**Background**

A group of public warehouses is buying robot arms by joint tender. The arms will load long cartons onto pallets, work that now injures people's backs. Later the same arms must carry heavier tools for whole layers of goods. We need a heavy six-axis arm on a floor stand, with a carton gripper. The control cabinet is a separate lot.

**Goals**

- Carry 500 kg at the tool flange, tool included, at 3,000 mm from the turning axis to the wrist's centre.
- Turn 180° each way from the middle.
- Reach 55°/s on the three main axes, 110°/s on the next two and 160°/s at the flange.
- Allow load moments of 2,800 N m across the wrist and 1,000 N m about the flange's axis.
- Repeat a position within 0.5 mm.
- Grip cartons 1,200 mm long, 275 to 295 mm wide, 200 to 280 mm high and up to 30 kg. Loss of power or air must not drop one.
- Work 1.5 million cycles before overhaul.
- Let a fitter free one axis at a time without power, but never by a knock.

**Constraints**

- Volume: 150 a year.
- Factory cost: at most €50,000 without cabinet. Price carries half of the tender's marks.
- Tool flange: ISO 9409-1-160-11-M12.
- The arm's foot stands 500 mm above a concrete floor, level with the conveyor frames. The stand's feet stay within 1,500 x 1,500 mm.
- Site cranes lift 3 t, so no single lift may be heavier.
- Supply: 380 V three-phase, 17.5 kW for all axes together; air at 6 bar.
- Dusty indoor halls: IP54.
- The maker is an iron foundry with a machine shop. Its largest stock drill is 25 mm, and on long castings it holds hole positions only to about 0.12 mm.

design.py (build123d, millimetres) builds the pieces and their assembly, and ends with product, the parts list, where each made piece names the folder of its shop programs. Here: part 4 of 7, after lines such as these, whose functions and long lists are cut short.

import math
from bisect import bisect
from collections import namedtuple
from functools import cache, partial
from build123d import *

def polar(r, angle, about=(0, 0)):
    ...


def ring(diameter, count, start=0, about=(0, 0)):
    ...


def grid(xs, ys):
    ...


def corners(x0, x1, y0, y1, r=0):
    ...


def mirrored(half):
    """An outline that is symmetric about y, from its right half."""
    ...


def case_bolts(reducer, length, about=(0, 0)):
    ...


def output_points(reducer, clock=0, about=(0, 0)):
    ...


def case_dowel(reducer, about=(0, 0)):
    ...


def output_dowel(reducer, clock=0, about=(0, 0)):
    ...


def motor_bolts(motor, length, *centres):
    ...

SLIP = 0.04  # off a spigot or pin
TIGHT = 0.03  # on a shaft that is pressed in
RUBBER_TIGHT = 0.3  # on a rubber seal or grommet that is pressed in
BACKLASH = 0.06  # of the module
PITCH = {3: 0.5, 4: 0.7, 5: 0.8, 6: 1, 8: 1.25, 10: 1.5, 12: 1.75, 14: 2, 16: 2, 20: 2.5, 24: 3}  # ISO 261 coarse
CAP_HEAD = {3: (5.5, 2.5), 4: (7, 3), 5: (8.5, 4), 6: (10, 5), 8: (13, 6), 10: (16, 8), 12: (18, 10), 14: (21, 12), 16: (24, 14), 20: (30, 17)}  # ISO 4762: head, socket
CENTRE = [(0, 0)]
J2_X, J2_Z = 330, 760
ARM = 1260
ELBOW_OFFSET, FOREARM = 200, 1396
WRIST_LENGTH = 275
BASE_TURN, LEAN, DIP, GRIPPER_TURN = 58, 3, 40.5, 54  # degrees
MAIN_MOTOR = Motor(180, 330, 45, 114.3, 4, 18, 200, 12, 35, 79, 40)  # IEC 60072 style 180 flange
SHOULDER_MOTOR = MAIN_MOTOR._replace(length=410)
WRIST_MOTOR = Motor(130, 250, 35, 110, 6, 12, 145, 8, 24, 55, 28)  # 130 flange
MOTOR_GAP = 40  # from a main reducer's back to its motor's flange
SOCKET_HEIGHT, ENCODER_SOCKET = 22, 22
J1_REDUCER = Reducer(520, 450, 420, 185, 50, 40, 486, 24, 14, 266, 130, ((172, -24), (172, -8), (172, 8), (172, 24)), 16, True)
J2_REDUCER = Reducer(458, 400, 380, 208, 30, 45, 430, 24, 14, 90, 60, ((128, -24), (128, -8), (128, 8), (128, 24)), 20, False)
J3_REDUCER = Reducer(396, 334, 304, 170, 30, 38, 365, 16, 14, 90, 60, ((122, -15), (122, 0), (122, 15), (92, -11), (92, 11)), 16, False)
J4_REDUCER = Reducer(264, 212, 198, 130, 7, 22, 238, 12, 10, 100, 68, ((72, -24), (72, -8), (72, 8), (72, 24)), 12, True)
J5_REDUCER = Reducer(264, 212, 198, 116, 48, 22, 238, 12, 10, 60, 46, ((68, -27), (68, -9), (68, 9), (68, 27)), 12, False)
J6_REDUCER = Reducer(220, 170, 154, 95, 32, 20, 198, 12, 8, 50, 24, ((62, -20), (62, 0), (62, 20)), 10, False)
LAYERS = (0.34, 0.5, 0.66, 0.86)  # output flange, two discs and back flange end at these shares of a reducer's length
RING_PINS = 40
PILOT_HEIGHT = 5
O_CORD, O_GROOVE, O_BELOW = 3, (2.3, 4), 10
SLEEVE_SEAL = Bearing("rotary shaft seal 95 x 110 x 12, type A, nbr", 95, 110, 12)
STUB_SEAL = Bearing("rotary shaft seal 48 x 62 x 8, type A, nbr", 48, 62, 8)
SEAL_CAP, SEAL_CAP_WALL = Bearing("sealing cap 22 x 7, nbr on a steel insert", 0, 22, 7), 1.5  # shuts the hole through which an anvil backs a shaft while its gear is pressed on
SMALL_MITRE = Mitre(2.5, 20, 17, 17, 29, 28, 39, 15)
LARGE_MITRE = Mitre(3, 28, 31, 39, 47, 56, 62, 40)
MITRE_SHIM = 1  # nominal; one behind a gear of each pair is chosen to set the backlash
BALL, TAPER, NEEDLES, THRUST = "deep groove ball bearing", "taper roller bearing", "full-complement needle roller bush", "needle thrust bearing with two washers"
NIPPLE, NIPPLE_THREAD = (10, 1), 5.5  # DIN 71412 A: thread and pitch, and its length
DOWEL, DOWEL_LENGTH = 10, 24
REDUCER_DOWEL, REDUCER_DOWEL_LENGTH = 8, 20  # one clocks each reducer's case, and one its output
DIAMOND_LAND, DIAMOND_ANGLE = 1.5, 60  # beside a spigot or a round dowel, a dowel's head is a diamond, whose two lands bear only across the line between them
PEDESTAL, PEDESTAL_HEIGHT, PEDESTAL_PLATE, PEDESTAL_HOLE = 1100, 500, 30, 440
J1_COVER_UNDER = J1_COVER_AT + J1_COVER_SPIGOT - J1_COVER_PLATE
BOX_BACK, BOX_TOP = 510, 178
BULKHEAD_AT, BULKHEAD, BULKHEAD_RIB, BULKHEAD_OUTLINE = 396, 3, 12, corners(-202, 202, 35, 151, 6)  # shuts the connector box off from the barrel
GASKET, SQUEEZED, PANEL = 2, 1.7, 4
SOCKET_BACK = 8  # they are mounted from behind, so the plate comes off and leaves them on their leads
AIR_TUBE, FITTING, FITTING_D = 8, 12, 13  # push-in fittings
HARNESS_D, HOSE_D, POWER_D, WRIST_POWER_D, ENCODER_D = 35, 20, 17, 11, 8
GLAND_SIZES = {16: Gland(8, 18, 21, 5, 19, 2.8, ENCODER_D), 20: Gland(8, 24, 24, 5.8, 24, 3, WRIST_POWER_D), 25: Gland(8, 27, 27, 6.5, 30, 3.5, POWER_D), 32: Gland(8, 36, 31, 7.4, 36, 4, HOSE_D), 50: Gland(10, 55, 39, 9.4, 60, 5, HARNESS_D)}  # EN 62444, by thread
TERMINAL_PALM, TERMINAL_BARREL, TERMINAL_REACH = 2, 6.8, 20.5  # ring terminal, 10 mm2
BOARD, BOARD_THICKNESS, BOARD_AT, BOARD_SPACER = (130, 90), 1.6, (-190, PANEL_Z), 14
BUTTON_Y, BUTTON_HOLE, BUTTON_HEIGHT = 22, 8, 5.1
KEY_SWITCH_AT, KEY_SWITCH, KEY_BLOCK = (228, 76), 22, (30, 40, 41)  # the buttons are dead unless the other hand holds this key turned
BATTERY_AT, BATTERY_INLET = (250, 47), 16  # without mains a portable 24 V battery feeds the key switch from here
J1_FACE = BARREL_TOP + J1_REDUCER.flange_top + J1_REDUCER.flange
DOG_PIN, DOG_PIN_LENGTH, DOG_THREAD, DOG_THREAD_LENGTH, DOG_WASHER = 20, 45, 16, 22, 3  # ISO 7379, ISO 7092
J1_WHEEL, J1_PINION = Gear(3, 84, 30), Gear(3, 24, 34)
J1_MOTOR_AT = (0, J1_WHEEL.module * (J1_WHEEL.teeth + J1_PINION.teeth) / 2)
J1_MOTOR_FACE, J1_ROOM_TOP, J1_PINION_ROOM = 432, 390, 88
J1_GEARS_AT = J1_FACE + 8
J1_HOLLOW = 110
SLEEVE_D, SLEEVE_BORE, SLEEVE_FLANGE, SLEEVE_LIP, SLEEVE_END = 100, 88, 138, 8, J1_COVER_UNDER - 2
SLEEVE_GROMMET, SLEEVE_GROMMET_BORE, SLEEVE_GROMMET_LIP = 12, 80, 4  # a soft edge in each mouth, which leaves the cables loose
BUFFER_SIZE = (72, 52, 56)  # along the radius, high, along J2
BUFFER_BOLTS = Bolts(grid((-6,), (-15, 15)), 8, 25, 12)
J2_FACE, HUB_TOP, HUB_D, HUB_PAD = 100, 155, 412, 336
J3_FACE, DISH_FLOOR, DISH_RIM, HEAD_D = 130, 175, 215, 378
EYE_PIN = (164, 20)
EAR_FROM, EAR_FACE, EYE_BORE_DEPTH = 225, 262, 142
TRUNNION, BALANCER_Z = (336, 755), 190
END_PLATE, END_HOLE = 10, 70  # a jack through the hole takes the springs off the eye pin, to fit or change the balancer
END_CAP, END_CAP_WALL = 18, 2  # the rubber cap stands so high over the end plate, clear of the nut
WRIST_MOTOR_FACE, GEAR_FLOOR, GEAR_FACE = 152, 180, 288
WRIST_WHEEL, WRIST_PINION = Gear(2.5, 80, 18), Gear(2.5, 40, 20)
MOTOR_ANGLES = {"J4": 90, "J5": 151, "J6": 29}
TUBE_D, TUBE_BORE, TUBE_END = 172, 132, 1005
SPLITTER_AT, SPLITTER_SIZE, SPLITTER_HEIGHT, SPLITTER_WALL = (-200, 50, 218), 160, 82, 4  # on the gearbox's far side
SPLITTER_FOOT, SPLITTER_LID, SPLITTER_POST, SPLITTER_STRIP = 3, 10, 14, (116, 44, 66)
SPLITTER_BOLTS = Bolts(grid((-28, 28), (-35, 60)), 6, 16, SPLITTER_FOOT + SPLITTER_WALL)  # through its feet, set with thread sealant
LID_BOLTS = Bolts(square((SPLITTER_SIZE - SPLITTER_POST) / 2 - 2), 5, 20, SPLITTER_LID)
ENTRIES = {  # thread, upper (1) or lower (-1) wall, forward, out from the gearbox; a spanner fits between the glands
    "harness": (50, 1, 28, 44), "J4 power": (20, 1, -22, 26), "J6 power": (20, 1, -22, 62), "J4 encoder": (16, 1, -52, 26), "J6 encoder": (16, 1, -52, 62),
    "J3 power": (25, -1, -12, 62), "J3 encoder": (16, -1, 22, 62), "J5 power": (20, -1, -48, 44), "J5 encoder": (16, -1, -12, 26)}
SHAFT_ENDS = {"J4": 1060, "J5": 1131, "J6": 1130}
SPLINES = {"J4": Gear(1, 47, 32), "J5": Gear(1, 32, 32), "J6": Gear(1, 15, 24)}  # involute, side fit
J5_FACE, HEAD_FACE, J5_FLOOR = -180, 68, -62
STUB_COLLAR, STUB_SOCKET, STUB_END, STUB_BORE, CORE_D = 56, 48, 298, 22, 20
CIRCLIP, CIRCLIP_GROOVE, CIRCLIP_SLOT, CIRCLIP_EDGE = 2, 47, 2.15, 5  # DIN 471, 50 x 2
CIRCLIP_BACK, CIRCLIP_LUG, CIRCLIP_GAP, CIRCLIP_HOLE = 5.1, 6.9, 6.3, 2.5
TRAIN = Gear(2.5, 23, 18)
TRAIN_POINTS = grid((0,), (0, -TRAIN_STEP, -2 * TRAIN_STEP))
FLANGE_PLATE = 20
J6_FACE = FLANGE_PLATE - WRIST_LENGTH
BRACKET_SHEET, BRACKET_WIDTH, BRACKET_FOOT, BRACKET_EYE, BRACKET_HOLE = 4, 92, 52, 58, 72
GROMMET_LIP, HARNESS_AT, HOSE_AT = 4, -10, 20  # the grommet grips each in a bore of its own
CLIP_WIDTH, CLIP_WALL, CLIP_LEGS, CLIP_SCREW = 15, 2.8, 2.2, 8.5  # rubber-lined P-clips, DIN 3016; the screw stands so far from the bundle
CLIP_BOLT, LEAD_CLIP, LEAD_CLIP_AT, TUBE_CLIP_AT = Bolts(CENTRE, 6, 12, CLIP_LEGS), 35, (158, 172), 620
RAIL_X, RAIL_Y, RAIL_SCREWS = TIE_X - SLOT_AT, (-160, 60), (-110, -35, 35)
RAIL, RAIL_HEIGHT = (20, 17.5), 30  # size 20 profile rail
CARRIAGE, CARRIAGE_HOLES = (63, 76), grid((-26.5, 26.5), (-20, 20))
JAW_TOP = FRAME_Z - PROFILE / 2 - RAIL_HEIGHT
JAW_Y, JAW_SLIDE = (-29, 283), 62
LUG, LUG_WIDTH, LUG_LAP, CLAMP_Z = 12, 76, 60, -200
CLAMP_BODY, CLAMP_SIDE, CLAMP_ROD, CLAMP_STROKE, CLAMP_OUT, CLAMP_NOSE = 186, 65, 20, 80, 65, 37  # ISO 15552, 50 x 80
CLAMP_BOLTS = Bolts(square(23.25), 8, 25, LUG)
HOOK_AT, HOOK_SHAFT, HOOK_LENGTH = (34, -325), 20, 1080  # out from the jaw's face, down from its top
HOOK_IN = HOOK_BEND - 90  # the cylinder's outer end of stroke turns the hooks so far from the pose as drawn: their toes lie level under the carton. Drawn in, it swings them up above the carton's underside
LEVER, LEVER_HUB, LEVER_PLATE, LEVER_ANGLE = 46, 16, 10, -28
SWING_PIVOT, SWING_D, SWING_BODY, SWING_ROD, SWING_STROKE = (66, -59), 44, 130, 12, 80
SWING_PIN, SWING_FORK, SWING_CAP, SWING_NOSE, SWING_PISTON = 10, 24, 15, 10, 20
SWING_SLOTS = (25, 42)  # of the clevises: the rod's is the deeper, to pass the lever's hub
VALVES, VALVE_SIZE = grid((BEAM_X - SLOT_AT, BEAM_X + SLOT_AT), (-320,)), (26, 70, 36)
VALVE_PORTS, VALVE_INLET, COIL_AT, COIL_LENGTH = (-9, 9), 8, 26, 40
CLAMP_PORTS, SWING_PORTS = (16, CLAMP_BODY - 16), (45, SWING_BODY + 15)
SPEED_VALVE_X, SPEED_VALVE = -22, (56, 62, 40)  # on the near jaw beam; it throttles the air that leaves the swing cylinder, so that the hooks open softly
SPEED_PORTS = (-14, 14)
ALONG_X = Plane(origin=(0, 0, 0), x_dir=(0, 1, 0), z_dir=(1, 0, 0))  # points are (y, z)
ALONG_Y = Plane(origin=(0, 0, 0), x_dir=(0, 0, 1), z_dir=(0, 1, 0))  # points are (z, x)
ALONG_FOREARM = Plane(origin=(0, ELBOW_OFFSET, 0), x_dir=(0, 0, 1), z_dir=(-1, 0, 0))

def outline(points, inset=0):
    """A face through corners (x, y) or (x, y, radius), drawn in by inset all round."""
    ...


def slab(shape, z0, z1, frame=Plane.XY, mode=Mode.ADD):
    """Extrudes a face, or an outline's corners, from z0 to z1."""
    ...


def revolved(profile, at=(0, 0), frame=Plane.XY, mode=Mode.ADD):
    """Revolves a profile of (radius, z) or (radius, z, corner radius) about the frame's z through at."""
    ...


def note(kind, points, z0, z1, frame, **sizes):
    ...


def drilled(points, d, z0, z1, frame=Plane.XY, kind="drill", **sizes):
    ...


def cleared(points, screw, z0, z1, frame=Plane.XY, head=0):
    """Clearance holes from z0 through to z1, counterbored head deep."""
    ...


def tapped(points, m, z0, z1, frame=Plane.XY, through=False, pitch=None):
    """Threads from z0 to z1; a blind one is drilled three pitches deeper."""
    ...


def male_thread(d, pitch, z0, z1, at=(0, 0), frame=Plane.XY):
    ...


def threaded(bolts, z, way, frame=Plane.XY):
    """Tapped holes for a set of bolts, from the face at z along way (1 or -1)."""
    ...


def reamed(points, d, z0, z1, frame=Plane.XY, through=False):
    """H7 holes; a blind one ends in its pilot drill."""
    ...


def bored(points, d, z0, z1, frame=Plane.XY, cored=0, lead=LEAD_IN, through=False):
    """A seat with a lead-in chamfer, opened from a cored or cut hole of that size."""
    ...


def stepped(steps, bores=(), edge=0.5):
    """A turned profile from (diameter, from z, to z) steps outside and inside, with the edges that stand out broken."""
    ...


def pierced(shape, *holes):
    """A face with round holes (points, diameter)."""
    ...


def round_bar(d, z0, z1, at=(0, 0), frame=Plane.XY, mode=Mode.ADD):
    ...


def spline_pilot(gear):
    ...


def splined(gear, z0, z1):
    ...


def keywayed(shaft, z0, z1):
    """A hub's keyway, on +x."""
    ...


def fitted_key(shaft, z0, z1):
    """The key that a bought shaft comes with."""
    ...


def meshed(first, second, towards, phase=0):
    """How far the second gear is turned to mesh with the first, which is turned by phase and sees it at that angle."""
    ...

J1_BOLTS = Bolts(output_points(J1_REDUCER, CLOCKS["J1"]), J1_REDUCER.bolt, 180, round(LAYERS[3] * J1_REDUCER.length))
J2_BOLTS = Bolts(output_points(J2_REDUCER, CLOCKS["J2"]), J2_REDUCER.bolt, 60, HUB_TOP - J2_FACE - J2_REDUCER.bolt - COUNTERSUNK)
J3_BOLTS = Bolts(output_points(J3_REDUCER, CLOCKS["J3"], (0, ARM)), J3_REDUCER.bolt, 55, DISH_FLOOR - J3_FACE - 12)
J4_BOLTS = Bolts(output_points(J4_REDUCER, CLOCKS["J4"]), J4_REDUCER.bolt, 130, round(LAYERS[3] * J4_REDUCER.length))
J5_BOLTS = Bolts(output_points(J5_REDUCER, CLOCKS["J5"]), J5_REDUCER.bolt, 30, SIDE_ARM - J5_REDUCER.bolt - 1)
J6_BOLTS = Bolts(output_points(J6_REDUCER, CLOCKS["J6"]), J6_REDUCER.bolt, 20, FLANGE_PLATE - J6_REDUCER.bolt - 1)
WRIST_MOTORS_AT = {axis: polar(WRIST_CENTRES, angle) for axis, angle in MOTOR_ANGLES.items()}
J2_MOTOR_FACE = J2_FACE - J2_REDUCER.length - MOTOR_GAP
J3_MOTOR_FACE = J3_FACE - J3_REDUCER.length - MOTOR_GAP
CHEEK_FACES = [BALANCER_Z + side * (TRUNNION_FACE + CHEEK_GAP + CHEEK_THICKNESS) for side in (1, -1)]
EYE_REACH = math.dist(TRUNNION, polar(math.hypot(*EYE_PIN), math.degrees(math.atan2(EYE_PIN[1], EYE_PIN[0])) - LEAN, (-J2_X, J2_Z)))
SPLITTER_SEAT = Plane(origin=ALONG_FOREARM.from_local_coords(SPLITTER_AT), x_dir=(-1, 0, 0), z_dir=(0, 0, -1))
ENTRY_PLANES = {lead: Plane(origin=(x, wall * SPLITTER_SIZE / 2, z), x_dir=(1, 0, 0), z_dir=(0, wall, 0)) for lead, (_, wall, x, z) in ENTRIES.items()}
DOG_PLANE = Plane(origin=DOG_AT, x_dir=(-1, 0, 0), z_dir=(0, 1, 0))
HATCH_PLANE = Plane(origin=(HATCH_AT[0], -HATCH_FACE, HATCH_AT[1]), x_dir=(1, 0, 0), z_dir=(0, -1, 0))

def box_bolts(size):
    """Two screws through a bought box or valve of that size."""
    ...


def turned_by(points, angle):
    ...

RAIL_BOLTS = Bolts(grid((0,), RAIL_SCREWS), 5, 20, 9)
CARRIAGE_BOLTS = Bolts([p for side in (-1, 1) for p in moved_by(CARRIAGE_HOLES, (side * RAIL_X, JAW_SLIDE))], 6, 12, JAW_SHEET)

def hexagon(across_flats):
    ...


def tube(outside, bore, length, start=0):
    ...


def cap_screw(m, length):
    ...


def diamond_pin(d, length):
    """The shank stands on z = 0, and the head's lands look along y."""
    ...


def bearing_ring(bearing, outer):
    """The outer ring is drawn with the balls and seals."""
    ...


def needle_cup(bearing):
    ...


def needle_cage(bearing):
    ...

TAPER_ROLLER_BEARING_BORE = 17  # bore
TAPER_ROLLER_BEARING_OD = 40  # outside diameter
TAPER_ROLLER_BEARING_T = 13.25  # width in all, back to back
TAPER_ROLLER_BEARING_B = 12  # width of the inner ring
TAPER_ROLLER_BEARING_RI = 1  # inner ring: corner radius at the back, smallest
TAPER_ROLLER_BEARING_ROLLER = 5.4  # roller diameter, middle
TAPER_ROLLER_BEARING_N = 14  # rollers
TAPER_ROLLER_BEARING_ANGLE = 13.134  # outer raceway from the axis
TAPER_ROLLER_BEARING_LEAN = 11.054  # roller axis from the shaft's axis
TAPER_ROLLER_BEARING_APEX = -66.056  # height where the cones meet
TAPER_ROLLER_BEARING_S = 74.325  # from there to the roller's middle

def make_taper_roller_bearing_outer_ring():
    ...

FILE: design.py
def make_taper_roller_bearing_inner_ring():
    half = math.radians(TAPER_ROLLER_BEARING_ANGLE - TAPER_ROLLER_BEARING_LEAN)  # the roller's own taper
    slope = math.tan(math.radians(TAPER_ROLLER_BEARING_LEAN) - half)
    long = 0.68 * TAPER_ROLLER_BEARING_B
    low, high = TAPER_ROLLER_BEARING_T - 0.87 * TAPER_ROLLER_BEARING_B, TAPER_ROLLER_BEARING_T - 0.19 * TAPER_ROLLER_BEARING_B  # the raceway lies between two ribs
    r_low, r_high = (low - TAPER_ROLLER_BEARING_APEX) * slope + 0.05, (high - TAPER_ROLLER_BEARING_APEX) * slope + 0.05
    cage = (TAPER_ROLLER_BEARING_BORE + TAPER_ROLLER_BEARING_OD) / 4 + 0.2 * TAPER_ROLLER_BEARING_ROLLER
    flare = 0.41 * TAPER_ROLLER_BEARING_B * math.tan(math.radians(TAPER_ROLLER_BEARING_LEAN))
    with BuildPart() as ring:
        with Locations((0, 0, (low + high) / 2)):
            Cone(cage - flare, cage + flare, 0.82 * TAPER_ROLLER_BEARING_B)
            Cone(cage - flare - 0.12 * TAPER_ROLLER_BEARING_ROLLER, cage + flare - 0.12 * TAPER_ROLLER_BEARING_ROLLER, 0.82 * TAPER_ROLLER_BEARING_B, mode=Mode.SUBTRACT)
        with Locations(*[Rot(0, 0, 360 * k / TAPER_ROLLER_BEARING_N) * Pos(0, 0, TAPER_ROLLER_BEARING_APEX) * Rot(0, TAPER_ROLLER_BEARING_LEAN, 0) * Pos(0, 0, TAPER_ROLLER_BEARING_S) for k in range(TAPER_ROLLER_BEARING_N)]):
            Cone((TAPER_ROLLER_BEARING_S - long / 2) * math.tan(half), (TAPER_ROLLER_BEARING_S + long / 2) * math.tan(half), long)
        with BuildSketch(Plane.XZ):
            Polygon((TAPER_ROLLER_BEARING_BORE / 2, TAPER_ROLLER_BEARING_T - TAPER_ROLLER_BEARING_B), (r_low + 0.12 * TAPER_ROLLER_BEARING_ROLLER, TAPER_ROLLER_BEARING_T - TAPER_ROLLER_BEARING_B), (r_low + 0.12 * TAPER_ROLLER_BEARING_ROLLER, low), (r_low, low), (r_high, high),
                    (r_high + 0.35 * TAPER_ROLLER_BEARING_ROLLER, high), (r_high + 0.35 * TAPER_ROLLER_BEARING_ROLLER, TAPER_ROLLER_BEARING_T), (TAPER_ROLLER_BEARING_BORE / 2, TAPER_ROLLER_BEARING_T), align=None)
        revolve(axis=Axis.Z)
        fillet(ring.edges().filter_by(GeomType.CIRCLE).group_by(Axis.Z)[-1].sort_by(SortBy.RADIUS)[0], TAPER_ROLLER_BEARING_RI)
    return ring.part


def thrust_ring(bearing, first):
    """The first washer is drawn with the needles; the shaft has 0.05 of play to the second."""
    return tube(bearing.outside, bearing.bore + 0.1, *((bearing.width - 1.05, 0) if first else (1, bearing.width - 1)))

def shaft_seal(sizes):
    r0, r1, w, wall = sizes.bore / 2, (sizes.outside + RUBBER_TIGHT) / 2, sizes.width, min((sizes.outside - sizes.bore) / 8, 2)
    with BuildPart() as seal:  # the lip as it lies on its shaft; the open side, toward +z, faces the grease
        revolved([(r0 + wall / 2, 0), (r1, 0), (r1, w), (r1 - wall, w), (r1 - wall, wall), (r0 + 1.5 * wall, wall), (r0 + 1.5 * wall, w - wall / 2), (r0, w - wall)])
    return seal.part


def make_seal_cap():
    r = (SEAL_CAP.outside + RUBBER_TIGHT) / 2
    with BuildPart() as cap:  # the open side, toward +z, faces the grease
        round_bar(2 * r, 0, SEAL_CAP.width)
        round_bar(2 * (r - SEAL_CAP_WALL), SEAL_CAP_WALL, SEAL_CAP.width, mode=Mode.SUBTRACT)
    return cap.part


def make_circlip():
    r, hole = CIRCLIP_GROOVE / 2, CIRCLIP_GAP / 2 + CIRCLIP_HOLE
    with BuildPart() as clip:  # as it lies in its groove; it thins toward its lugs
        round_bar(2 * r + 1.6 * CIRCLIP_BACK, 0, CIRCLIP, (0, 0.2 * CIRCLIP_BACK))
        slab(corners(-hole - CIRCLIP_HOLE, hole + CIRCLIP_HOLE, 1 - r - CIRCLIP_LUG, 0, 2), 0, CIRCLIP)
        round_bar(2 * r, 0, CIRCLIP, mode=Mode.SUBTRACT)
        slab(corners(-CIRCLIP_GAP / 2, CIRCLIP_GAP / 2, -2 * r, 0), 0, CIRCLIP, mode=Mode.SUBTRACT)
        drilled(grid((-hole, hole), (-r - CIRCLIP_HOLE,)), CIRCLIP_HOLE, 0, CIRCLIP)
    return clip.part


def make_nipple():
    with BuildPart() as nipple:  # z = 0 on its seat
        slab(hexagon(11), 0, 3.5)
        revolved([(1, -NIPPLE_THREAD), (NIPPLE[0] / 2, -NIPPLE_THREAD), (NIPPLE[0] / 2, 0), (2.4, 3.5), (2.4, 6), (3.25, 7.5), (2.2, 10.5), (1, 10.5)])
        male_thread(*NIPPLE, 0, -NIPPLE_THREAD)
    return nipple.part


def make_dog_pin():
    with BuildPart() as pin:  # z = 0 on its shoulder
        revolved(stepped([(DOG_THREAD, -DOG_THREAD_LENGTH, 0), (DOG_PIN - SLIP, 0, DOG_PIN_LENGTH), (30, DOG_PIN_LENGTH, DOG_PIN_LENGTH + 14)]))
        slab(hexagon(10), DOG_PIN_LENGTH + 6, DOG_PIN_LENGTH + 14, mode=Mode.SUBTRACT)
        male_thread(DOG_THREAD, PITCH[DOG_THREAD], 0, -DOG_THREAD_LENGTH)
    return pin.part


def clip_axis(d):
    """Where a P-clip holds its bundle, in its own (x, z)."""
    return -d / 2 - CLIP_SCREW, d / 2 + CLIP_WALL


def p_clip(d):
    with BuildPart() as clip:  # band and liner in one
        round_bar(d + 2 * CLIP_WALL, -CLIP_WIDTH / 2, CLIP_WIDTH / 2, clip_axis(d), Plane.XZ)
        slab([(clip_axis(d)[0], -CLIP_WIDTH / 2), (7.5, -CLIP_WIDTH / 2, 6), (7.5, CLIP_WIDTH / 2, 6), (clip_axis(d)[0], CLIP_WIDTH / 2)], 0, CLIP_LEGS)
        round_bar(d, -CLIP_WIDTH, CLIP_WIDTH, clip_axis(d), Plane.XZ, Mode.SUBTRACT)
        cleared(CLIP_BOLT.points, CLIP_BOLT.m, CLIP_LEGS, 0)
    return clip.part


def o_ring(reducer):
    with BuildPart() as part:
        Torus(reducer.body_d / 2 - O_GROOVE[0] + O_CORD / 2, O_CORD / 2)
    return part.part


def waisted(outside, hole, bore, sheet, lip):
    """A rubber grommet or plug that snaps into a hole in sheet on z = 0."""
    with BuildPart() as part:
        revolved([(bore / 2, -lip), (hole / 2, -lip), (hole / 2 + 1.5, 0), (hole / 2, 0), (hole / 2, sheet), (outside / 2, sheet), (outside / 2, sheet + lip), (bore / 2, sheet + lip)])
    return part.part


def make_end_plug():
    r, top = END_HOLE / 2 - END_CAP_WALL, END_PLATE + END_CAP
    with BuildPart() as plug:
        add(waisted(END_HOLE + 14, END_HOLE, 2 * r - 2 * END_CAP_WALL, END_PLATE, END_CAP_WALL))
        revolved([(r - END_CAP_WALL, END_PLATE), (r, END_PLATE), (r, top, 8), (0, top), (0, top - END_CAP_WALL), (r - END_CAP_WALL, top - END_CAP_WALL, 8 - END_CAP_WALL)])
    return plug.part


def make_grommet():
    with BuildPart() as grommet:
        add(waisted(BRACKET_HOLE + 8, BRACKET_HOLE, 0, BRACKET_SHEET, GROMMET_LIP))
        for x, d in ((HARNESS_AT, HARNESS_D), (HOSE_AT, HOSE_D)):
            round_bar(d, -GROMMET_LIP, BRACKET_SHEET + GROMMET_LIP, (x, 0), mode=Mode.SUBTRACT)
    return grommet.part


def make_sleeve_grommet():
    bore, seat, rim, lip = SLEEVE_GROMMET_BORE / 2, (SLEEVE_BORE + RUBBER_TIGHT) / 2, SLEEVE_SEAL.bore / 2, SLEEVE_GROMMET_LIP
    with BuildPart() as grommet:  # z = 0 on the sleeve's end
        revolved([(bore, -SLEEVE_GROMMET, 2), (seat, -SLEEVE_GROMMET), (seat, 0), (rim, 0), (rim, lip, 2), (bore, lip, 4)])
    return grommet.part


def make_button_boot():
    r, tip = BUTTON_HOLE / 2, BUTTON_HEIGHT + 0.5 - BOARD_SPACER
    with BuildPart() as boot:  # z = 0 on the plate's inner face; the plunger stands 0.5 over the switch
        revolved([(0, tip), (1.5, tip), (1.5, -2), (r, -2), (r + 0.8, 0), (r, 0), (r, PANEL), (r + 2, PANEL), (r + 2, PANEL + 1.5), (r - 0.5, PANEL + 5, 2), (0, PANEL + 5)])
    return boot.part


def cable_gland(thread):
    gland = GLAND_SIZES[thread]
    with BuildPart() as part:  # done up on its cable
        slab(hexagon(gland.flats), 0, gland.hexagon)
        revolved([(0, -gland.thread_length), (thread / 2, -gland.thread_length), (thread / 2, 0), (gland.flats / 2 - 0.5, 0), (gland.flats / 2 - 0.5, gland.height, 3), (0, gland.height)])
        round_bar(gland.cable, -gland.thread_length, gland.height, mode=Mode.SUBTRACT)
        male_thread(thread, 1.5, 0, -gland.thread_length)
    return part.part


def make_ring_terminal():
    with BuildPart() as terminal:  # its wire leaves along +x
        slab(pierced([(-5.5, -5.5, 5.5), (6, -5.5), (13, -2.5), (13, 2.5), (6, 5.5), (-5.5, 5.5, 5.5)], (CENTRE, 6.4)), 0, TERMINAL_PALM)
        round_bar(TERMINAL_BARREL, TERMINAL_REACH - 9, TERMINAL_REACH, (0, TERMINAL_BARREL / 2 + 0.1), ALONG_X)
    return terminal.part


def make_buffer():
    wide, high, thick = BUFFER_SIZE
    with BuildPart() as buffer:  # polyurethane, bonded on a steel foot
        slab(corners(-wide / 2, wide / 2, -thick / 2, thick / 2, 4), 0, high)
        cleared(BUFFER_BOLTS.points, BUFFER_BOLTS.m, high, 0, head=high - BUFFER_BOLTS.grip)
    return buffer.part


# ---------------------------------------------------------------- Servo motors: flange on z = 0, shaft toward +z, sockets on +x
def motor_levels(motor):
    """Where the windings begin and end, and where the brake does."""
    return -motor.flange - 18, -0.66 * motor.length, -0.74 * motor.length, -0.94 * motor.length


def motor_socket(d, z, foot):
    round_bar(d, foot - 6, foot + SOCKET_HEIGHT, (0, z), ALONG_X)
    slab(corners(-0.62 * d, 0.62 * d, z - 0.62 * d, z + 0.62 * d, 3), foot - 6, foot + 3, ALONG_X)
    round_bar(d - 6, foot + 8, foot + SOCKET_HEIGHT, (0, z), ALONG_X, Mode.SUBTRACT)
    male_thread(d, 1.5, foot + SOCKET_HEIGHT, foot + 4, (0, z), ALONG_X)


def motor_case(motor):
    half, front, rear, brake, end = motor.frame / 2, *motor_levels(motor)
    notch = motor.circle / 2 * math.sqrt(0.5) - 1.2 * motor.screw
    barrel = [p for turn in range(4) for p in turned_by([(half, -notch + 4, 3), (half, notch - 4, 3), (notch, notch, 0.6 * motor.screw)], 90 * turn)]
    with BuildPart() as case:
        slab(corners(-half, half, -half, half, motor.screw), -motor.flange, 0)
        cleared(motor_bolts(motor, 0, (0, 0)).points, motor.screw, 0, -motor.flange)
        round_bar(motor.spigot - SLIP, 0, motor.spigot_height)
        slab(barrel, rear - 6, -motor.flange)
        round_bar(0.9 * motor.frame, rear - 10, rear - 6)
        slab(barrel, -motor.length, rear - 10)
        motor_socket(motor.socket, rear + motor.socket, half)
        journal = motor.shaft / 2 + 0.04
        revolved([(0, 10), (journal, 10), (journal, front + 4), (0.42 * motor.frame, front + 4), (0.42 * motor.frame, rear), (journal, rear), (journal, brake), (0.38 * motor.frame, brake), (0.38 * motor.frame, end), (journal, end), (journal, -motor.length), (0, -motor.length)], mode=Mode.SUBTRACT)
    return case.part


def motor_stator(motor):
    front, rear = motor_levels(motor)[:2]
    r0, r1 = 0.26 * motor.frame + 0.5, 0.42 * motor.frame
    with BuildPart() as stator:  # laminations with their end windings
        revolved([(r0, rear + 22), (r0 + 3, rear + 22), (r0 + 3, rear + 3, 4), (r1 - 6, rear + 3, 4), (r1 - 6, rear + 22), (r1, rear + 22), (r1, front - 18), (r1 - 6, front - 18), (r1 - 6, front, 4), (r0 + 3, front, 4), (r0 + 3, front - 18), (r0, front - 18)])
    return stator.part


def motor_rotor(motor):
    front, rear, brake, end = motor_levels(motor)
    middle, drum, tail = (brake + end) / 2, 0.52 * motor.frame, -motor.length - motor.cap / 2
    with BuildPart() as rotor:  # shaft, magnet drum, brake disc and code disc
        revolved(stepped([(0.4 * motor.frame, tail - 2, tail), (motor.shaft, tail, middle), (0.6 * motor.frame, middle, middle + 8), (motor.shaft, middle + 8, rear + 0.1), (motor.shaft + 10, rear + 0.1, rear + 22), (drum, rear + 22, front - 18), (motor.shaft + 10, front - 18, front + 3.9), (motor.shaft, front + 3.9, motor.shaft_length)]))
        fitted_key(motor.shaft, 0.3 * motor.shaft_length, motor.shaft_length - 3)
    return rotor.part


def motor_brake(motor):
    brake, end = motor_levels(motor)[2:]
    middle, r0, r1 = (brake + end) / 2, motor.shaft / 2 + 2, 0.38 * motor.frame
    with BuildPart() as part:  # coil body, armature and friction plate round the disc
        revolved([(r0, end), (r1, end), (r1, middle + 16), (r0, middle + 16), (r0, middle + 8.15), (0.32 * motor.frame, middle + 8.15), (0.32 * motor.frame, middle - 0.15), (r0, middle - 0.15)])
    return part.part


def motor_encoder(motor):
    r, z0, z1 = motor.frame / 3, -motor.length - motor.cap, -motor.length
    with BuildPart() as encoder:
        revolved([(0, z0), (r, z0, 6), (r, z1), (0, z1)])
        motor_socket(ENCODER_SOCKET, (z0 + z1) / 2, r)
        round_bar(0.44 * motor.frame, (z0 + z1) / 2 - 3, z1, mode=Mode.SUBTRACT)
    return encoder.part


def plug_outlet(shell):
    """Where the lead leaves an angled plug, in its own (x, z)."""
    return 1.5 * shell, 1.15 * shell


def angled_plug(shell):
    reach, high = plug_outlet(shell)
    with BuildPart() as plug:  # z = 0 on the socket's rim
        revolved([(shell / 2, -14), (shell / 2 + 4, -14), (shell / 2 + 4, 6), (0.44 * shell, 8), (0.44 * shell, high + 0.44 * shell, 0.4 * shell), (0, high + 0.44 * shell), (0, 0), (shell / 2, 0)])
        revolved([(0, 0), (0.38 * shell, 0), (0.38 * shell, 0.9 * shell), (0.48 * shell, 0.9 * shell), (0.48 * shell, reach - 4), (0.3 * shell, reach), (0, reach)], (0, high), ALONG_X)
        note("tap", CENTRE, -14, 0, Plane.XY, d=shell, pitch=1.5)  # the coupling nut
    return plug.part


def panel_socket(shell, bore=0):
    back, r = -PANEL - SOCKET_BACK, shell / 2
    with BuildPart() as socket:  # z = 0 on the panel's outer face; its flange seals on the inner one
        revolved([(bore / 2, back), (r, back), (r, -PANEL - 4), (r + 5, -PANEL - 4), (r + 5, -PANEL), (r, -PANEL), (r, 22), (r - 3, 22), (r - 3, 6), (bore / 2, 6)])
        male_thread(shell, 1.5, 22, -PANEL)
        if not bore:
            slab(corners(-1.5, 1.5, r - 5, r - 2), 6, 20)  # key
    return socket.part


def make_inlet_cap():
    r = BATTERY_INLET / 2
    with BuildPart() as cap:  # z = 0 on the inlet's rim
        revolved([(r, -14), (r + 3, -14), (r + 3, 4, 1), (0, 4), (0, 0), (r, 0)])
        note("tap", CENTRE, -14, 0, Plane.XY, d=BATTERY_INLET, pitch=1.5)
    return cap.part


def make_key_switch():
    with BuildPart() as head:  # z = 0 on the panel's outer face; the key is out
        revolved([(0, -PANEL - 10), (KEY_SWITCH / 2, -PANEL - 10), (KEY_SWITCH / 2, 0), (15, 0), (15, 9, 1.5), (9.5, 9), (9.5, 10), (0, 10)])
        slab(corners(-1, 1, -4, 4), 0, 10, mode=Mode.SUBTRACT)
        male_thread(KEY_SWITCH, 1, 0, -PANEL - 10)
    return head.part


def make_key_contacts():
    wide, high, deep = KEY_BLOCK
    with BuildPart() as block:  # with its fixing nut; z = 0 on the panel's inner face
        round_bar(wide - 1, 0, 12)
        slab(corners(-wide / 2, wide / 2, -high / 2, high / 2, 2), 12, deep)
        tapped(CENTRE, KEY_SWITCH, 0, 12, pitch=1)
    return block.part


def make_standoff():
    with BuildPart() as post:
        slab(hexagon(5.5), 0, BOARD_SPACER)
        round_bar(3, -PANEL, 0)
        male_thread(3, PITCH[3], 0, -PANEL)
        tapped(CENTRE, 3, BOARD_SPACER, BOARD_SPACER - 7)
    return post.part


def make_splitter_box():
    half, floor, (long, wide, high) = SPLITTER_SIZE / 2, SPLITTER_BOLTS.grip, SPLITTER_STRIP
    with BuildPart() as box:  # z = 0 under its feet; the terminals on their rail are drawn as one block
        slab(corners(-half, half, -half, half, 9), SPLITTER_FOOT, SPLITTER_HEIGHT)
        slab(outline(corners(-half, half, -half, half, 9), SPLITTER_WALL), floor, SPLITTER_HEIGHT, mode=Mode.SUBTRACT)
        for at in LID_BOLTS.points:
            round_bar(SPLITTER_POST, floor, SPLITTER_HEIGHT, at)
        for at in SPLITTER_BOLTS.points:
            round_bar(SPLITTER_POST, 0, SPLITTER_FOOT, at)
        slab(corners(-long / 2, long / 2, -wide / 2, wide / 2), floor, floor + high)
        cleared(SPLITTER_BOLTS.points, SPLITTER_BOLTS.m, floor, 0)
        threaded(LID_BOLTS, SPLITTER_HEIGHT, -1)
        for lead, (thread, *_) in ENTRIES.items():
            drilled(CENTRE, thread + 0.3, 0, -SPLITTER_WALL, ENTRY_PLANES[lead])
    return box.part


def make_splitter_lid():
    half = SPLITTER_SIZE / 2
    with BuildPart() as lid:  # its gasket lies in a groove of its rim
        slab(corners(-half, half, -half, half, 9), 0, SPLITTER_LID)
        chamfer(lid.faces().sort_by(Axis.Z)[-1].edges(), 1.5)
        slab(outline(corners(-half, half, -half, half, 9), SPLITTER_WALL), 0, SPLITTER_LID - SPLITTER_WALL, mode=Mode.SUBTRACT)
        for at in LID_BOLTS.points:
            round_bar(SPLITTER_POST, 0, SPLITTER_LID - SPLITTER_WALL, at)
        cleared(LID_BOLTS.points, LID_BOLTS.m, SPLITTER_LID, 0)
    return lid.part


def screwed_box(size):
    bolts = box_bolts(size)
    with BuildPart() as box:
        slab(corners(-size[0] / 2, size[0] / 2, -size[1] / 2, size[1] / 2, 5), 0, size[2])
        chamfer(box.faces().sort_by(Axis.Z)[-1].edges(), 1.5)
        cleared(bolts.points, bolts.m, size[2], 0, head=size[2] - bolts.grip)
    return box.part


# ---------------------------------------------------------------- Cycloidal reducers: output face on z = 0, body toward -z
def reducer_levels(reducer):
    return [-round(share * reducer.length) for share in LAYERS]


def pin_ring(reducer):
    """Radius of the ring of pins, and their diameter."""
    pin = reducer.race_d / 40
    return reducer.race_d / 2 - pin, pin


def cranks(reducer):
    return ring((reducer.race_d + reducer.shaft_d) / 2, 3, 60)


def post_outline(reducer):
    """One of the three posts that join the carrier's flanges through the discs."""
    radii, spread = [r for r, _ in reducer.group], max(a for _, a in reducer.group)
    inner, outer = min(radii) - reducer.bolt, min(max(radii) + reducer.bolt, pin_ring(reducer)[0] - 1.8 * pin_ring(reducer)[1])
    wide = spread + math.degrees(0.9 * reducer.bolt / max(radii))
    return [(*polar(inner, -wide), 3), *((*polar(outer, wide * k / 2), 3) for k in range(-2, 3)), (*polar(inner, wide), 3), (*polar(inner, 0), 3)]


def reducer_case(reducer):
    levels, (circle, pin) = reducer_levels(reducer), pin_ring(reducer)
    body, race, under = (reducer.body_d - SLIP) / 2, reducer.race_d / 2 + 0.04, -reducer.flange_top - reducer.flange
    groove = [(body, under - O_BELOW + O_GROOVE[1] / 2), (body - O_GROOVE[0], under - O_BELOW + O_GROOVE[1] / 2), (body - O_GROOVE[0], under - O_BELOW - O_GROOVE[1] / 2), (body, under - O_BELOW - O_GROOVE[1] / 2)]
    with BuildPart() as case:  # with its main bearings' outer races and its ring of pins
        revolved([(race, -2), (body, -2), (body, -reducer.flange_top), (reducer.flange_d / 2, -reducer.flange_top, 2), (reducer.flange_d / 2, under), (body, under), *groove, (body, levels[3] + 1), (body - 1, levels[3]),
                  (race, levels[3]), (race, levels[2] + 0.1), (circle, levels[2] + 0.1), (circle, levels[0] - 0.1), (race, levels[0] - 0.1)])
        with Locations([(*at, (levels[0] + levels[2]) / 2) for at in ring(2 * circle, RING_PINS)]):
            Cylinder(pin / 2, levels[0] - levels[2] - 0.2)
        cleared(case_bolts(reducer, 0).points, reducer.screw, -reducer.flange_top, under)
        reamed([case_dowel(reducer)], REDUCER_DOWEL, under, under + REDUCER_DOWEL_LENGTH / 2)
    return case.part


def make_j4_case():
    back, wall = -J4_REDUCER.length - 1, J4_REDUCER.race_d / 2 + 0.2
    with BuildPart() as case:  # with an end shield, pierced for the output bolts
        add(reducer_case(J4_REDUCER))
        revolved([(wall, reducer_levels(J4_REDUCER)[3]), (wall + 1.5, reducer_levels(J4_REDUCER)[3]), (wall + 1.5, back - 2), (STUB_COLLAR / 2 + 2, back - 2), (STUB_COLLAR / 2 + 2, back), (wall, back)])
        drilled(J4_BOLTS.points, CAP_HEAD[J4_BOLTS.m][0] + 1, back, back - 2)
    return case.part


def reducer_carrier(reducer, bolts):
    levels, race, shaft = reducer_levels(reducer), reducer.race_d / 2, reducer.shaft_d / 2 + 0.04
    planet, inner = (reducer.race_d - reducer.shaft_d) / 4 - 0.5, shaft if reducer.through else 0
    pilot = (reducer.pilot - SLIP) / 2
    with BuildPart() as carrier:  # two flanges on three posts, with the crankshafts and their planet wheels
        revolved([(inner, PILOT_HEIGHT), (pilot - 0.5, PILOT_HEIGHT), (pilot, PILOT_HEIGHT - 0.5), (pilot, 0), (race, 0), (race, levels[0]), (inner, levels[0])])
        revolved([(shaft, levels[2]), (race, levels[2]), (race, levels[3]), (shaft, levels[3]), (shaft, levels[3] + 4), (shaft + 4, levels[3] + 4), (shaft + 4, levels[2] - 4), (shaft, levels[2] - 4)])
        for third in (0, 120, 240):
            slab(turned_by(post_outline(reducer), third), levels[2], levels[0])
        for at in cranks(reducer):
            revolved([(0, levels[0]), (0.4 * planet, levels[0]), (0.4 * planet, levels[3] - 2), (planet, levels[3] - 2), (planet, -reducer.length), (0, -reducer.length)], at)
        reamed([output_dowel(reducer)], REDUCER_DOWEL, 0, -REDUCER_DOWEL_LENGTH / 2)
        if reducer.through:
            cleared(output_points(reducer), reducer.bolt, 0, levels[3])
        else:
            threaded(bolts._replace(points=output_points(reducer)), 0, -1)
        if reducer in (J5_REDUCER, J6_REDUCER):
            bored(CENTRE, SEAL_CAP.outside, PILOT_HEIGHT, levels[0], through=True)
    return carrier.part


def reducer_disc(reducer):
    levels, (circle, pin) = reducer_levels(reducer), pin_ring(reducer)
    lobes, crank = RING_PINS - 1, (reducer.race_d - reducer.shaft_d) / 10
    tip, root = circle - pin / 2 - 0.2, circle - pin - 0.2  # drawn centred and clear of the pins
    rim = [Edge.make_three_point_arc(*(polar(r, (k / 2 + turn) * 360 / lobes) for r, turn in (((tip + root) / 2, -0.25), (root if k % 2 else tip, 0), ((tip + root) / 2, 0.25)))) for k in range(2 * lobes)]
    with BuildPart() as part:
        windows = [outline(turned_by(post_outline(reducer), third), -1) for third in (0, 120, 240)]
        slab(pierced(Face(Wire(rim)).cut(*windows).face(), (CENTRE, reducer.shaft_d + 4), (cranks(reducer), 2 * crank - 0.4)), 0, (levels[0] - levels[2]) / 2 - 0.5)
    return part.part


def input_body(reducer, start, back=(), front=(), bores=()):
    """A reducer's input shaft, with its bearing drawn as a collar; back and front are further steps."""
    levels, d = reducer_levels(reducer), reducer.shaft_d
    revolved(stepped([*back, (d, start, levels[3] + 4.1), (d + 7.9, levels[3] + 4.1, levels[2] - 4.1), *(front or [(d, levels[2] - 4.1, levels[0] - 1)])], bores))


def main_input(reducer):
    start, motor = 7 - reducer.length - MOTOR_GAP, -reducer.length - MOTOR_GAP
    with BuildPart() as gear:
        input_body(reducer, start, bores=[(MAIN_MOTOR.shaft, start, motor + MAIN_MOTOR.shaft_length), (0, motor + MAIN_MOTOR.shaft_length, reducer_levels(reducer)[0] - 1)])
        keywayed(MAIN_MOTOR.shaft, start, motor + MAIN_MOTOR.shaft_length)
    return gear.part


def make_j1_input():
    reducer, seat = J1_REDUCER, J1_GEARS_AT - J1_FACE
    with BuildPart() as sleeve:
        input_body(reducer, -reducer.length, [], [(reducer.shaft_d, reducer_levels(reducer)[2] - 4.1, seat - 2), (reducer.shaft_d + 10, seat - 2, seat), (reducer.shaft_d + TIGHT, seat, seat + J1_WHEEL.width)], [(J1_HOLLOW, -reducer.length, seat + J1_WHEEL.width)])
        fitted_key(reducer.shaft_d, seat + 1, seat + J1_WHEEL.width - 1)
    return sleeve.part


def make_j4_input():
    reducer, spline, deep = J4_REDUCER, SPLINES["J4"], TUBE_END - SHAFT_ENDS["J4"]
    with BuildPart() as sleeve:
        input_body(reducer, -reducer.length, [], [(reducer.shaft_d, reducer_levels(reducer)[2] - 4.1, -3)], [(STUB_SEAL.outside, -reducer.length, STUB_SEAL.width - reducer.length), (STUB_SOCKET + 4, STUB_SEAL.width - reducer.length, deep), (spline_pilot(spline), deep, deep + spline.width), (STUB_SOCKET + 4, deep + spline.width, -3)])
        splined(spline, deep, deep + spline.width)
    return sleeve.part


def mitre_input(reducer, mitre, apex):
    tip, seat = apex + mitre.front, apex + mitre.mount - MITRE_SHIM
    with BuildPart() as shaft:
        input_body(reducer, seat, [(mitre.bore + TIGHT, tip, seat)])
        fitted_key(mitre.bore, tip + 3, seat - 2)
    return shaft.part


def mitre_space(mitre, r):
    """The space between two teeth where the pitch cone has radius r: an involute one of the spur gear that the back cone unrolls to."""
    module, pitch = 2 * r / mitre.teeth, r * math.sqrt(2)
    base, radii = pitch * math.cos(math.radians(20)), [pitch + k * module for k in (-1.25, -0.6, 0, 0.6, 1.3)]
    roll = lambda radius: math.tan(a := math.acos(min(1, base / radius))) - a
    flank = [polar(radius, math.degrees((math.pi / 2 + BACKLASH) * module / 2 / pitch + roll(radius) - roll(pitch))) for radius in radii]
    back_cone = Plane(origin=(0, 0, 2 * r), x_dir=(1, 0, -1), z_dir=(1, 0, 1))
    upper, lower = ([back_cone.from_local_coords((x, side * y)) for x, y in flank] for side in (1, -1))
    return Wire([Edge.make_spline(upper), Edge.make_line(upper[-1], lower[-1]), Edge.make_spline(lower[::-1]), Edge.make_line(lower[0], upper[0])])


def mitre_gear(mitre):
    """Apex on the origin; a space between the teeth lies on +x, as the keyway does."""
    heel, end = mitre.module * mitre.teeth / 2, mitre.mount - MITRE_SHIM
    recess = [(mitre.toe - 4, mitre.front), (mitre.toe - 4, mitre.toe + 4)] if mitre.front > mitre.toe + 4 else [(mitre.toe, mitre.front)]
    tips = [(r * (1 + math.sqrt(2) / mitre.teeth), r * (1 - math.sqrt(2) / mitre.teeth)) for r in (mitre.toe, heel)]
    with BuildPart() as gear:
        revolved([(mitre.bore / 2, mitre.front), *recess, *tips, (2 * heel - mitre.back, mitre.back), (mitre.hub / 2, mitre.back), (mitre.hub / 2, end), (mitre.bore / 2, end)])
        space = Solid.make_loft([mitre_space(mitre, r) for r in (mitre.toe - 3, heel + 1)], ruled=True)
        add([Rot(0, 0, 360 * k / mitre.teeth) * space for k in range(mitre.teeth)], mode=Mode.SUBTRACT)
        keywayed(mitre.bore, mitre.front, end)
    return gear.part


# ---------------------------------------------------------------- Gripper units
def rail_section(slack=0):
    w, h = RAIL[0] / 2 + slack, RAIL[1]
    return mirrored([(w, 0), (w, 6 + slack), (w - 2.5, 8.5 + slack), (w - 2.5, 11 - slack), (w, 13.5 - slack), (w, h + slack)])


def make_rail():
    with BuildPart() as rail:  # along y, its seat on z = 0
        slab(rail_section(), -RAIL_Y[1], -RAIL_Y[0], Plane.XZ)
        cleared(RAIL_BOLTS.points, RAIL_BOLTS.m, RAIL[1], 0, head=RAIL[1] - RAIL_BOLTS.grip)
    return rail.part


def make_carriage():
    wide, long = CARRIAGE
    with BuildPart() as carriage:
        slab(mirrored([(22, 4.6), (22, 20), (wide / 2, 20), (wide / 2, RAIL_HEIGHT)]), -long / 3, long / 3, Plane.XZ)
        slab(corners(-21, 21, 5, RAIL_HEIGHT - 1), -long / 2, long / 2, Plane.XZ)
        slab(rail_section(0.03), -long, long, Plane.XZ, Mode.SUBTRACT)
        tapped(CARRIAGE_HOLES, CARRIAGE_BOLTS.m, RAIL_HEIGHT, 20, through=True)
    return carriage.part


def push_in(at, z, frame=Plane.XY):
    """A push-in fitting in the port at z."""
    round_bar(FITTING_D, z - 2, z + FITTING, at, frame)
    round_bar(AIR_TUBE, z + FITTING / 2, z + FITTING, at, frame, Mode.SUBTRACT)


def make_valve():
    end = VALVE_SIZE[1] / 2
    with BuildPart() as valve:  # with its fittings, its coil and the coil's plug
        add(screwed_box(VALVE_SIZE))
        for y in VALVE_PORTS:
            push_in((0, y), VALVE_SIZE[2])
        push_in((VALVE_INLET, 0), end, ALONG_Y)
        slab(corners(COIL_AT - 8, COIL_AT + 8, -11, 11, 2), end, end + COIL_LENGTH - 12, ALONG_Y)
        round_bar(12, end + COIL_LENGTH - 12, end + COIL_LENGTH, (COIL_AT, 0), ALONG_Y)
    return valve.part


def make_speed_valve():
    with BuildPart() as valve:
        add(screwed_box(SPEED_VALVE))
        for x in SPEED_PORTS:
            push_in((SPEED_VALVE[2] / 2, x), SPEED_VALVE[1] / 2, ALONG_Y)
    return valve.part


def make_clamp_cylinder():
    half, cap = CLAMP_SIDE / 2, 32
    with BuildPart() as body:  # rear face on z = 0, rod toward +z
        slab(corners(-half + 2, half - 2, -half + 2, half - 2, 12), cap, CLAMP_BODY - cap)
        for z in (0, CLAMP_BODY - cap):
            slab(corners(-half, half, -half, half, 6), z, z + cap)
        round_bar(40, CLAMP_BODY, CLAMP_BODY + 24)
        round_bar(50, 40, 40 + CLAMP_STROKE + 20, mode=Mode.SUBTRACT)
        round_bar(CLAMP_ROD + 0.06, 40, CLAMP_BODY + 30, mode=Mode.SUBTRACT)
        threaded(CLAMP_BOLTS, 0, 1)
        for z in CLAMP_PORTS:
            push_in((z, 0), half, ALONG_Y)
    return body.part


def make_clamp_rod():
    shoulder = CLAMP_BODY + CLAMP_NOSE
    with BuildPart() as rod:  # drawn in
        revolved(stepped([(49.94, 40, 60), (CLAMP_ROD, 60, shoulder), (16, shoulder, shoulder + 32)]))
        male_thread(16, 1.5, shoulder, shoulder + 32)
    return rod.part


def fork(z, way, slot):
    """A clevis about x at z, on the end of what lies the other way."""
    slab(corners(-10, 10, *sorted((z + way * 10, z - way * (slot + 8))), 4), -SWING_FORK / 2, SWING_FORK / 2, ALONG_X)
    slab(corners(-11, 11, *sorted((z + way * 11, z - way * slot))), -LEVER_PLATE / 2 - 0.2, LEVER_PLATE / 2 + 0.2, ALONG_X, Mode.SUBTRACT)
    round_bar(SWING_PIN, -SWING_FORK, SWING_FORK, (0, z), ALONG_X, Mode.SUBTRACT)


LEVER_PIN = polar(LEVER, LEVER_ANGLE, HOOK_AT)
SWING_REACH = math.dist(SWING_PIVOT, LEVER_PIN)
SWING_LEFT = round(math.dist(SWING_PIVOT, polar(LEVER, LEVER_ANGLE + HOOK_IN, HOOK_AT)) - SWING_REACH, 1)  # of the stroke, as drawn
HOOKS_OUT, SWING_START = SWING_LEFT - SWING_STROKE, SWING_SLOTS[0] + 5


def make_swing_cylinder():
    start, end = SWING_START, SWING_START + SWING_BODY
    with BuildPart() as body:  # pivot on the origin, rod toward +z
        revolved(stepped([(SWING_D + 4, start, start + 30), (SWING_D - 2, start + 30, end - 30), (SWING_D + 4, end - 30, end), (26, end, end + SWING_NOSE)], edge=2))
        fork(0, -1, SWING_SLOTS[0])
        for z in SWING_PORTS:
            push_in((0, -z), SWING_D / 2 + 2, -ALONG_X)
        round_bar(SWING_D - 4, end - SWING_CAP - SWING_PISTON - SWING_STROKE, end - SWING_CAP, mode=Mode.SUBTRACT)
        round_bar(SWING_ROD + 0.06, end - SWING_CAP, end + SWING_NOSE, mode=Mode.SUBTRACT)
    return body.part


def make_swing_rod():
    piston = SWING_START + SWING_BODY - SWING_CAP - SWING_LEFT
    with BuildPart() as rod:  # as it stands
        revolved(stepped([(SWING_D - 4.06, piston - SWING_PISTON, piston), (SWING_ROD, piston, SWING_REACH - SWING_SLOTS[1] - 5)]))
        fork(SWING_REACH, 1, SWING_SLOTS[1])
    return rod.part


# ---------------------------------------------------------------- Where each link stands
def along(frame, x=0, y=0, z=1):
    """A direction of that frame, in the product's."""
    return [round(v, 6) for v in (frame * Pos(x, y, z)).position - frame.position]


def spot(frame, x=0, y=0, z=0):
    return [round(v, 4) for v in (frame * Pos(x, y, z)).position]


def turn(angle):
    return Rot(0, 0, angle)


def up(z):
    return Pos(0, 0, z)


FLIP, OVER = Rot(180, 0, 0), Rot(0, 180, 0)
FLOOR = turn(BASE_TURN)
BASE = FLOOR * up(PEDESTAL_HEIGHT)
BOX_FACE = BASE * ALONG_X.location * up(BOX_BACK)
BULKHEAD_FACE = BASE * ALONG_X.location * up(BULKHEAD_AT)
PANEL_FACE = BOX_FACE * up(SQUEEZED + PANEL)

BOARD_PLACE = BOX_FACE * Pos(*BOARD_AT, SQUEEZED - BOARD_SPACER - BOARD_THICKNESS)
GUARD_PLACE, HATCH_PLACE, J1_COVER = PANEL_FACE * Pos(*BOARD_AT), BASE * HATCH_PLANE.location, BASE * up(J1_COVER_UNDER)
TURRET = up(PEDESTAL_HEIGHT)
SIDE = TURRET * Plane.XZ.location
DOG = TURRET * DOG_PLANE.location
SHOULDER = SIDE * Pos(-J2_X, J2_Z)
LOWER = SHOULDER * turn(-LEAN)
ELBOW = LOWER * Pos(0, ARM) * turn(LEAN + DIP)
FORE = ELBOW * ALONG_FOREARM.location
SPLITTER = ELBOW * SPLITTER_SEAT.location
WRIST = ELBOW * Pos(-FOREARM, ELBOW_OFFSET)
BACK = FORE * up(FOREARM) * FLIP
TILT = WRIST * turn(-DIP)
GRIPPER = TILT * Pos(0, -WRIST_LENGTH) * Rot(-90, 0, GRIPPER_TURN)
FLANGE = GRIPPER * FLIP
EYE_OFFSET = (SIDE * Pos(*TRUNNION)).position - (LOWER * Pos(*EYE_PIN)).position
BALANCER = SIDE * Pos(*TRUNNION, BALANCER_Z) * turn(math.degrees(math.atan2(EYE_OFFSET.Z, EYE_OFFSET.X)))
ROD_LINE = BALANCER * ALONG_X.location
TRUNNIONS = [SIDE * Pos(*TRUNNION, face) * way for face, way in zip(CHEEK_FACES, (Pos(), OVER))]
EYE, EYE_PIN_FACE = BALANCER * Pos(-EYE_REACH, 0), LOWER * Pos(*EYE_PIN, EAR_FACE)
FIXED_JAW = GRIPPER * Pos(0, JAW_Y[1], JAW_TOP)
SLIDING_JAW = GRIPPER * Pos(0, JAW_Y[0], JAW_TOP) * turn(180)
JAW_SIDE = SLIDING_JAW * ALONG_X.location
HOOKS = JAW_SIDE * Pos(*HOOK_AT)
SWING = SLIDING_JAW * Pos(0, *SWING_PIVOT) * Rot(math.degrees(math.atan2(LEVER_PIN[1] - SWING_PIVOT[1], LEVER_PIN[0] - SWING_PIVOT[0])) - 90, 0, 0)
CLAMP = GRIPPER * Pos(0, JAW_Y[1] - LUG, CLAMP_Z) * Rot(90, 0, 0)
TRAIN_PHASES = [DIP + 180 / SMALL_MITRE.teeth]  # a tooth of the upper mitre gear points back at the J6 stub's
for _ in TRAIN_POINTS[1:]:
    TRAIN_PHASES.append(meshed(TRAIN, TRAIN, -90, TRAIN_PHASES[-1]))
J5_PHASE, J6_PHASE = turn(180 / LARGE_MITRE.teeth), turn(180 / SMALL_MITRE.teeth - TRAIN_PHASES[-1])
TRAIN_SHAFTS = {body: TILT * Pos(*at) * turn(phase) for body, at, phase in zip(("upper cross shaft", "idler", "lower cross shaft"), TRAIN_POINTS, TRAIN_PHASES)}
J6_AXIS = TILT * Rot(90, 0, 0)
MOTORS = {  # sizes, body, place, turn of the sockets, turn of the rotor
    "J1": (MAIN_MOTOR, "turret", TURRET * Pos(*J1_MOTOR_AT, J1_MOTOR_FACE) * FLIP, 0, -meshed(J1_WHEEL, J1_PINION, 90)),
    "J2": (SHOULDER_MOTOR, "turret", SHOULDER * up(J2_MOTOR_FACE), 0, 0),
    "J3": (MAIN_MOTOR, "upper arm", ELBOW * up(J3_MOTOR_FACE), 0, 0),
    **{axis: (WRIST_MOTOR, "upper arm", FORE * Pos(*at, WRIST_MOTOR_FACE), 180 if axis == "J5" else 90, meshed(WRIST_WHEEL, WRIST_PINION, MOTOR_ANGLES[axis])) for axis, at in WRIST_MOTORS_AT.items()}}
REDUCERS = {  # sizes, output bolts, kg, N m rated and peak, then body and place of the case and of the carrier
    "J1": (J1_REDUCER, J1_BOLTS, 205, (8820, 22050), "ground", BASE * up(J1_FACE), "turret", TURRET * up(J1_FACE)),
    "J2": (J2_REDUCER, J2_BOLTS, 200, (12000, 30000), "turret", SHOULDER * up(J2_FACE), "lower arm", LOWER * up(J2_FACE)),
    "J3": (J3_REDUCER, J3_BOLTS, 110, (7000, 17500), "upper arm", ELBOW * up(J3_FACE), "lower arm", LOWER * Pos(0, ARM, J3_FACE)),
    "J4": (J4_REDUCER, J4_BOLTS, 32, (3200, 6400), "wrist", FORE * up(TUBE_END) * OVER, "upper arm", FORE * up(TUBE_END) * OVER),
    "J5": (J5_REDUCER, J5_BOLTS, 32, (3200, 6400), "wrist", WRIST * up(J5_FACE) * OVER, "tilt", TILT * up(J5_FACE) * OVER),
    "J6": (J6_REDUCER, J6_BOLTS, 17, (1225, 2450), "tilt", J6_AXIS * up(-J6_FACE), "flange", FLANGE * up(-FLANGE_PLATE))}

# ---------------------------------------------------------------- Parts list
BLUE, WHITE, IRON, STEEL, GEAR_STEEL = "#0a66b8 paint", "#eceee8 paint", "ductile iron", "mild steel S235", "case-hardening steel 16MnCr5"
PARTS = {}  # name: function, entry for the product, and (body, place) of each copy


def on(body, *places):
    return [(body, place) for place in places]


def made(name, make, material, finish, where):
    PARTS[name] = make, {"folder": make.__name__.removeprefix("make_"), "material": material, "finish": finish}, where


def bought(name, make, what, where, material=None, finish=None, grams=None, **more):
    PARTS[name] = make, {"bought": what, **{k: v for k, v in dict(material=material, finish=finish, grams=grams, **more).items() if v}}, where


def seats(bolts, face, z=0, way=1):
    """Places of a set of bolts whose threads begin at z; their heads look along way."""
    return [face * Pos(*at, z + way * bolts.grip) * (FLIP if way < 0 else Pos()) for at in bolts.points]


def diamond_pins(name, d, length, where):
    bought(name, partial(diamond_pin, d, length), f"diamond dowel pin {d} x {length}, hardened and ground, shank p6, head {d - SLIP:g} with lands of {DIAMOND_LAND}", where, "steel", "ground steel")


def dowel_pair(face, points):
    """Places of a round dowel and of its diamond mate, whose heads look along the face's z."""
    (x0, y0), (x1, y1) = points
    return [face * Pos(x, y, -DOWEL_LENGTH / 2) * turn(math.degrees(math.atan2(y1 - y0, x1 - x0))) for x, y in points]


def screws(name, bolts, where, finish="blackened steel"):
    bought(name, partial(cap_screw, bolts.m, bolts.length), f"ISO4762 M{bolts.m}x{bolts.length}", where, finish=finish)


def bearings(name, bearing, *where):
    """where: (body of the outer ring, body of the inner ring, place) of each."""
    shapes = {BALL: (partial(bearing_ring, bearing, True), partial(bearing_ring, bearing, False)), THRUST: (partial(thrust_ring, bearing, True), partial(thrust_ring, bearing, False)),
              TAPER: (make_taper_roller_bearing_outer_ring, make_taper_roller_bearing_inner_ring)}
    rings = next((shapes[kind] for kind in shapes if kind in bearing.name), (partial(needle_cup, bearing), partial(needle_cage, bearing)))
    for k, part in enumerate(("outer", "inner")):
        bought(f"{name} {part}", rings[k], f"{bearing.name}, {bearing.bore} x {bearing.outside} x {bearing.width}", [(copy[k], copy[2]) for copy in where], "bearing steel 100Cr6", "ground steel")
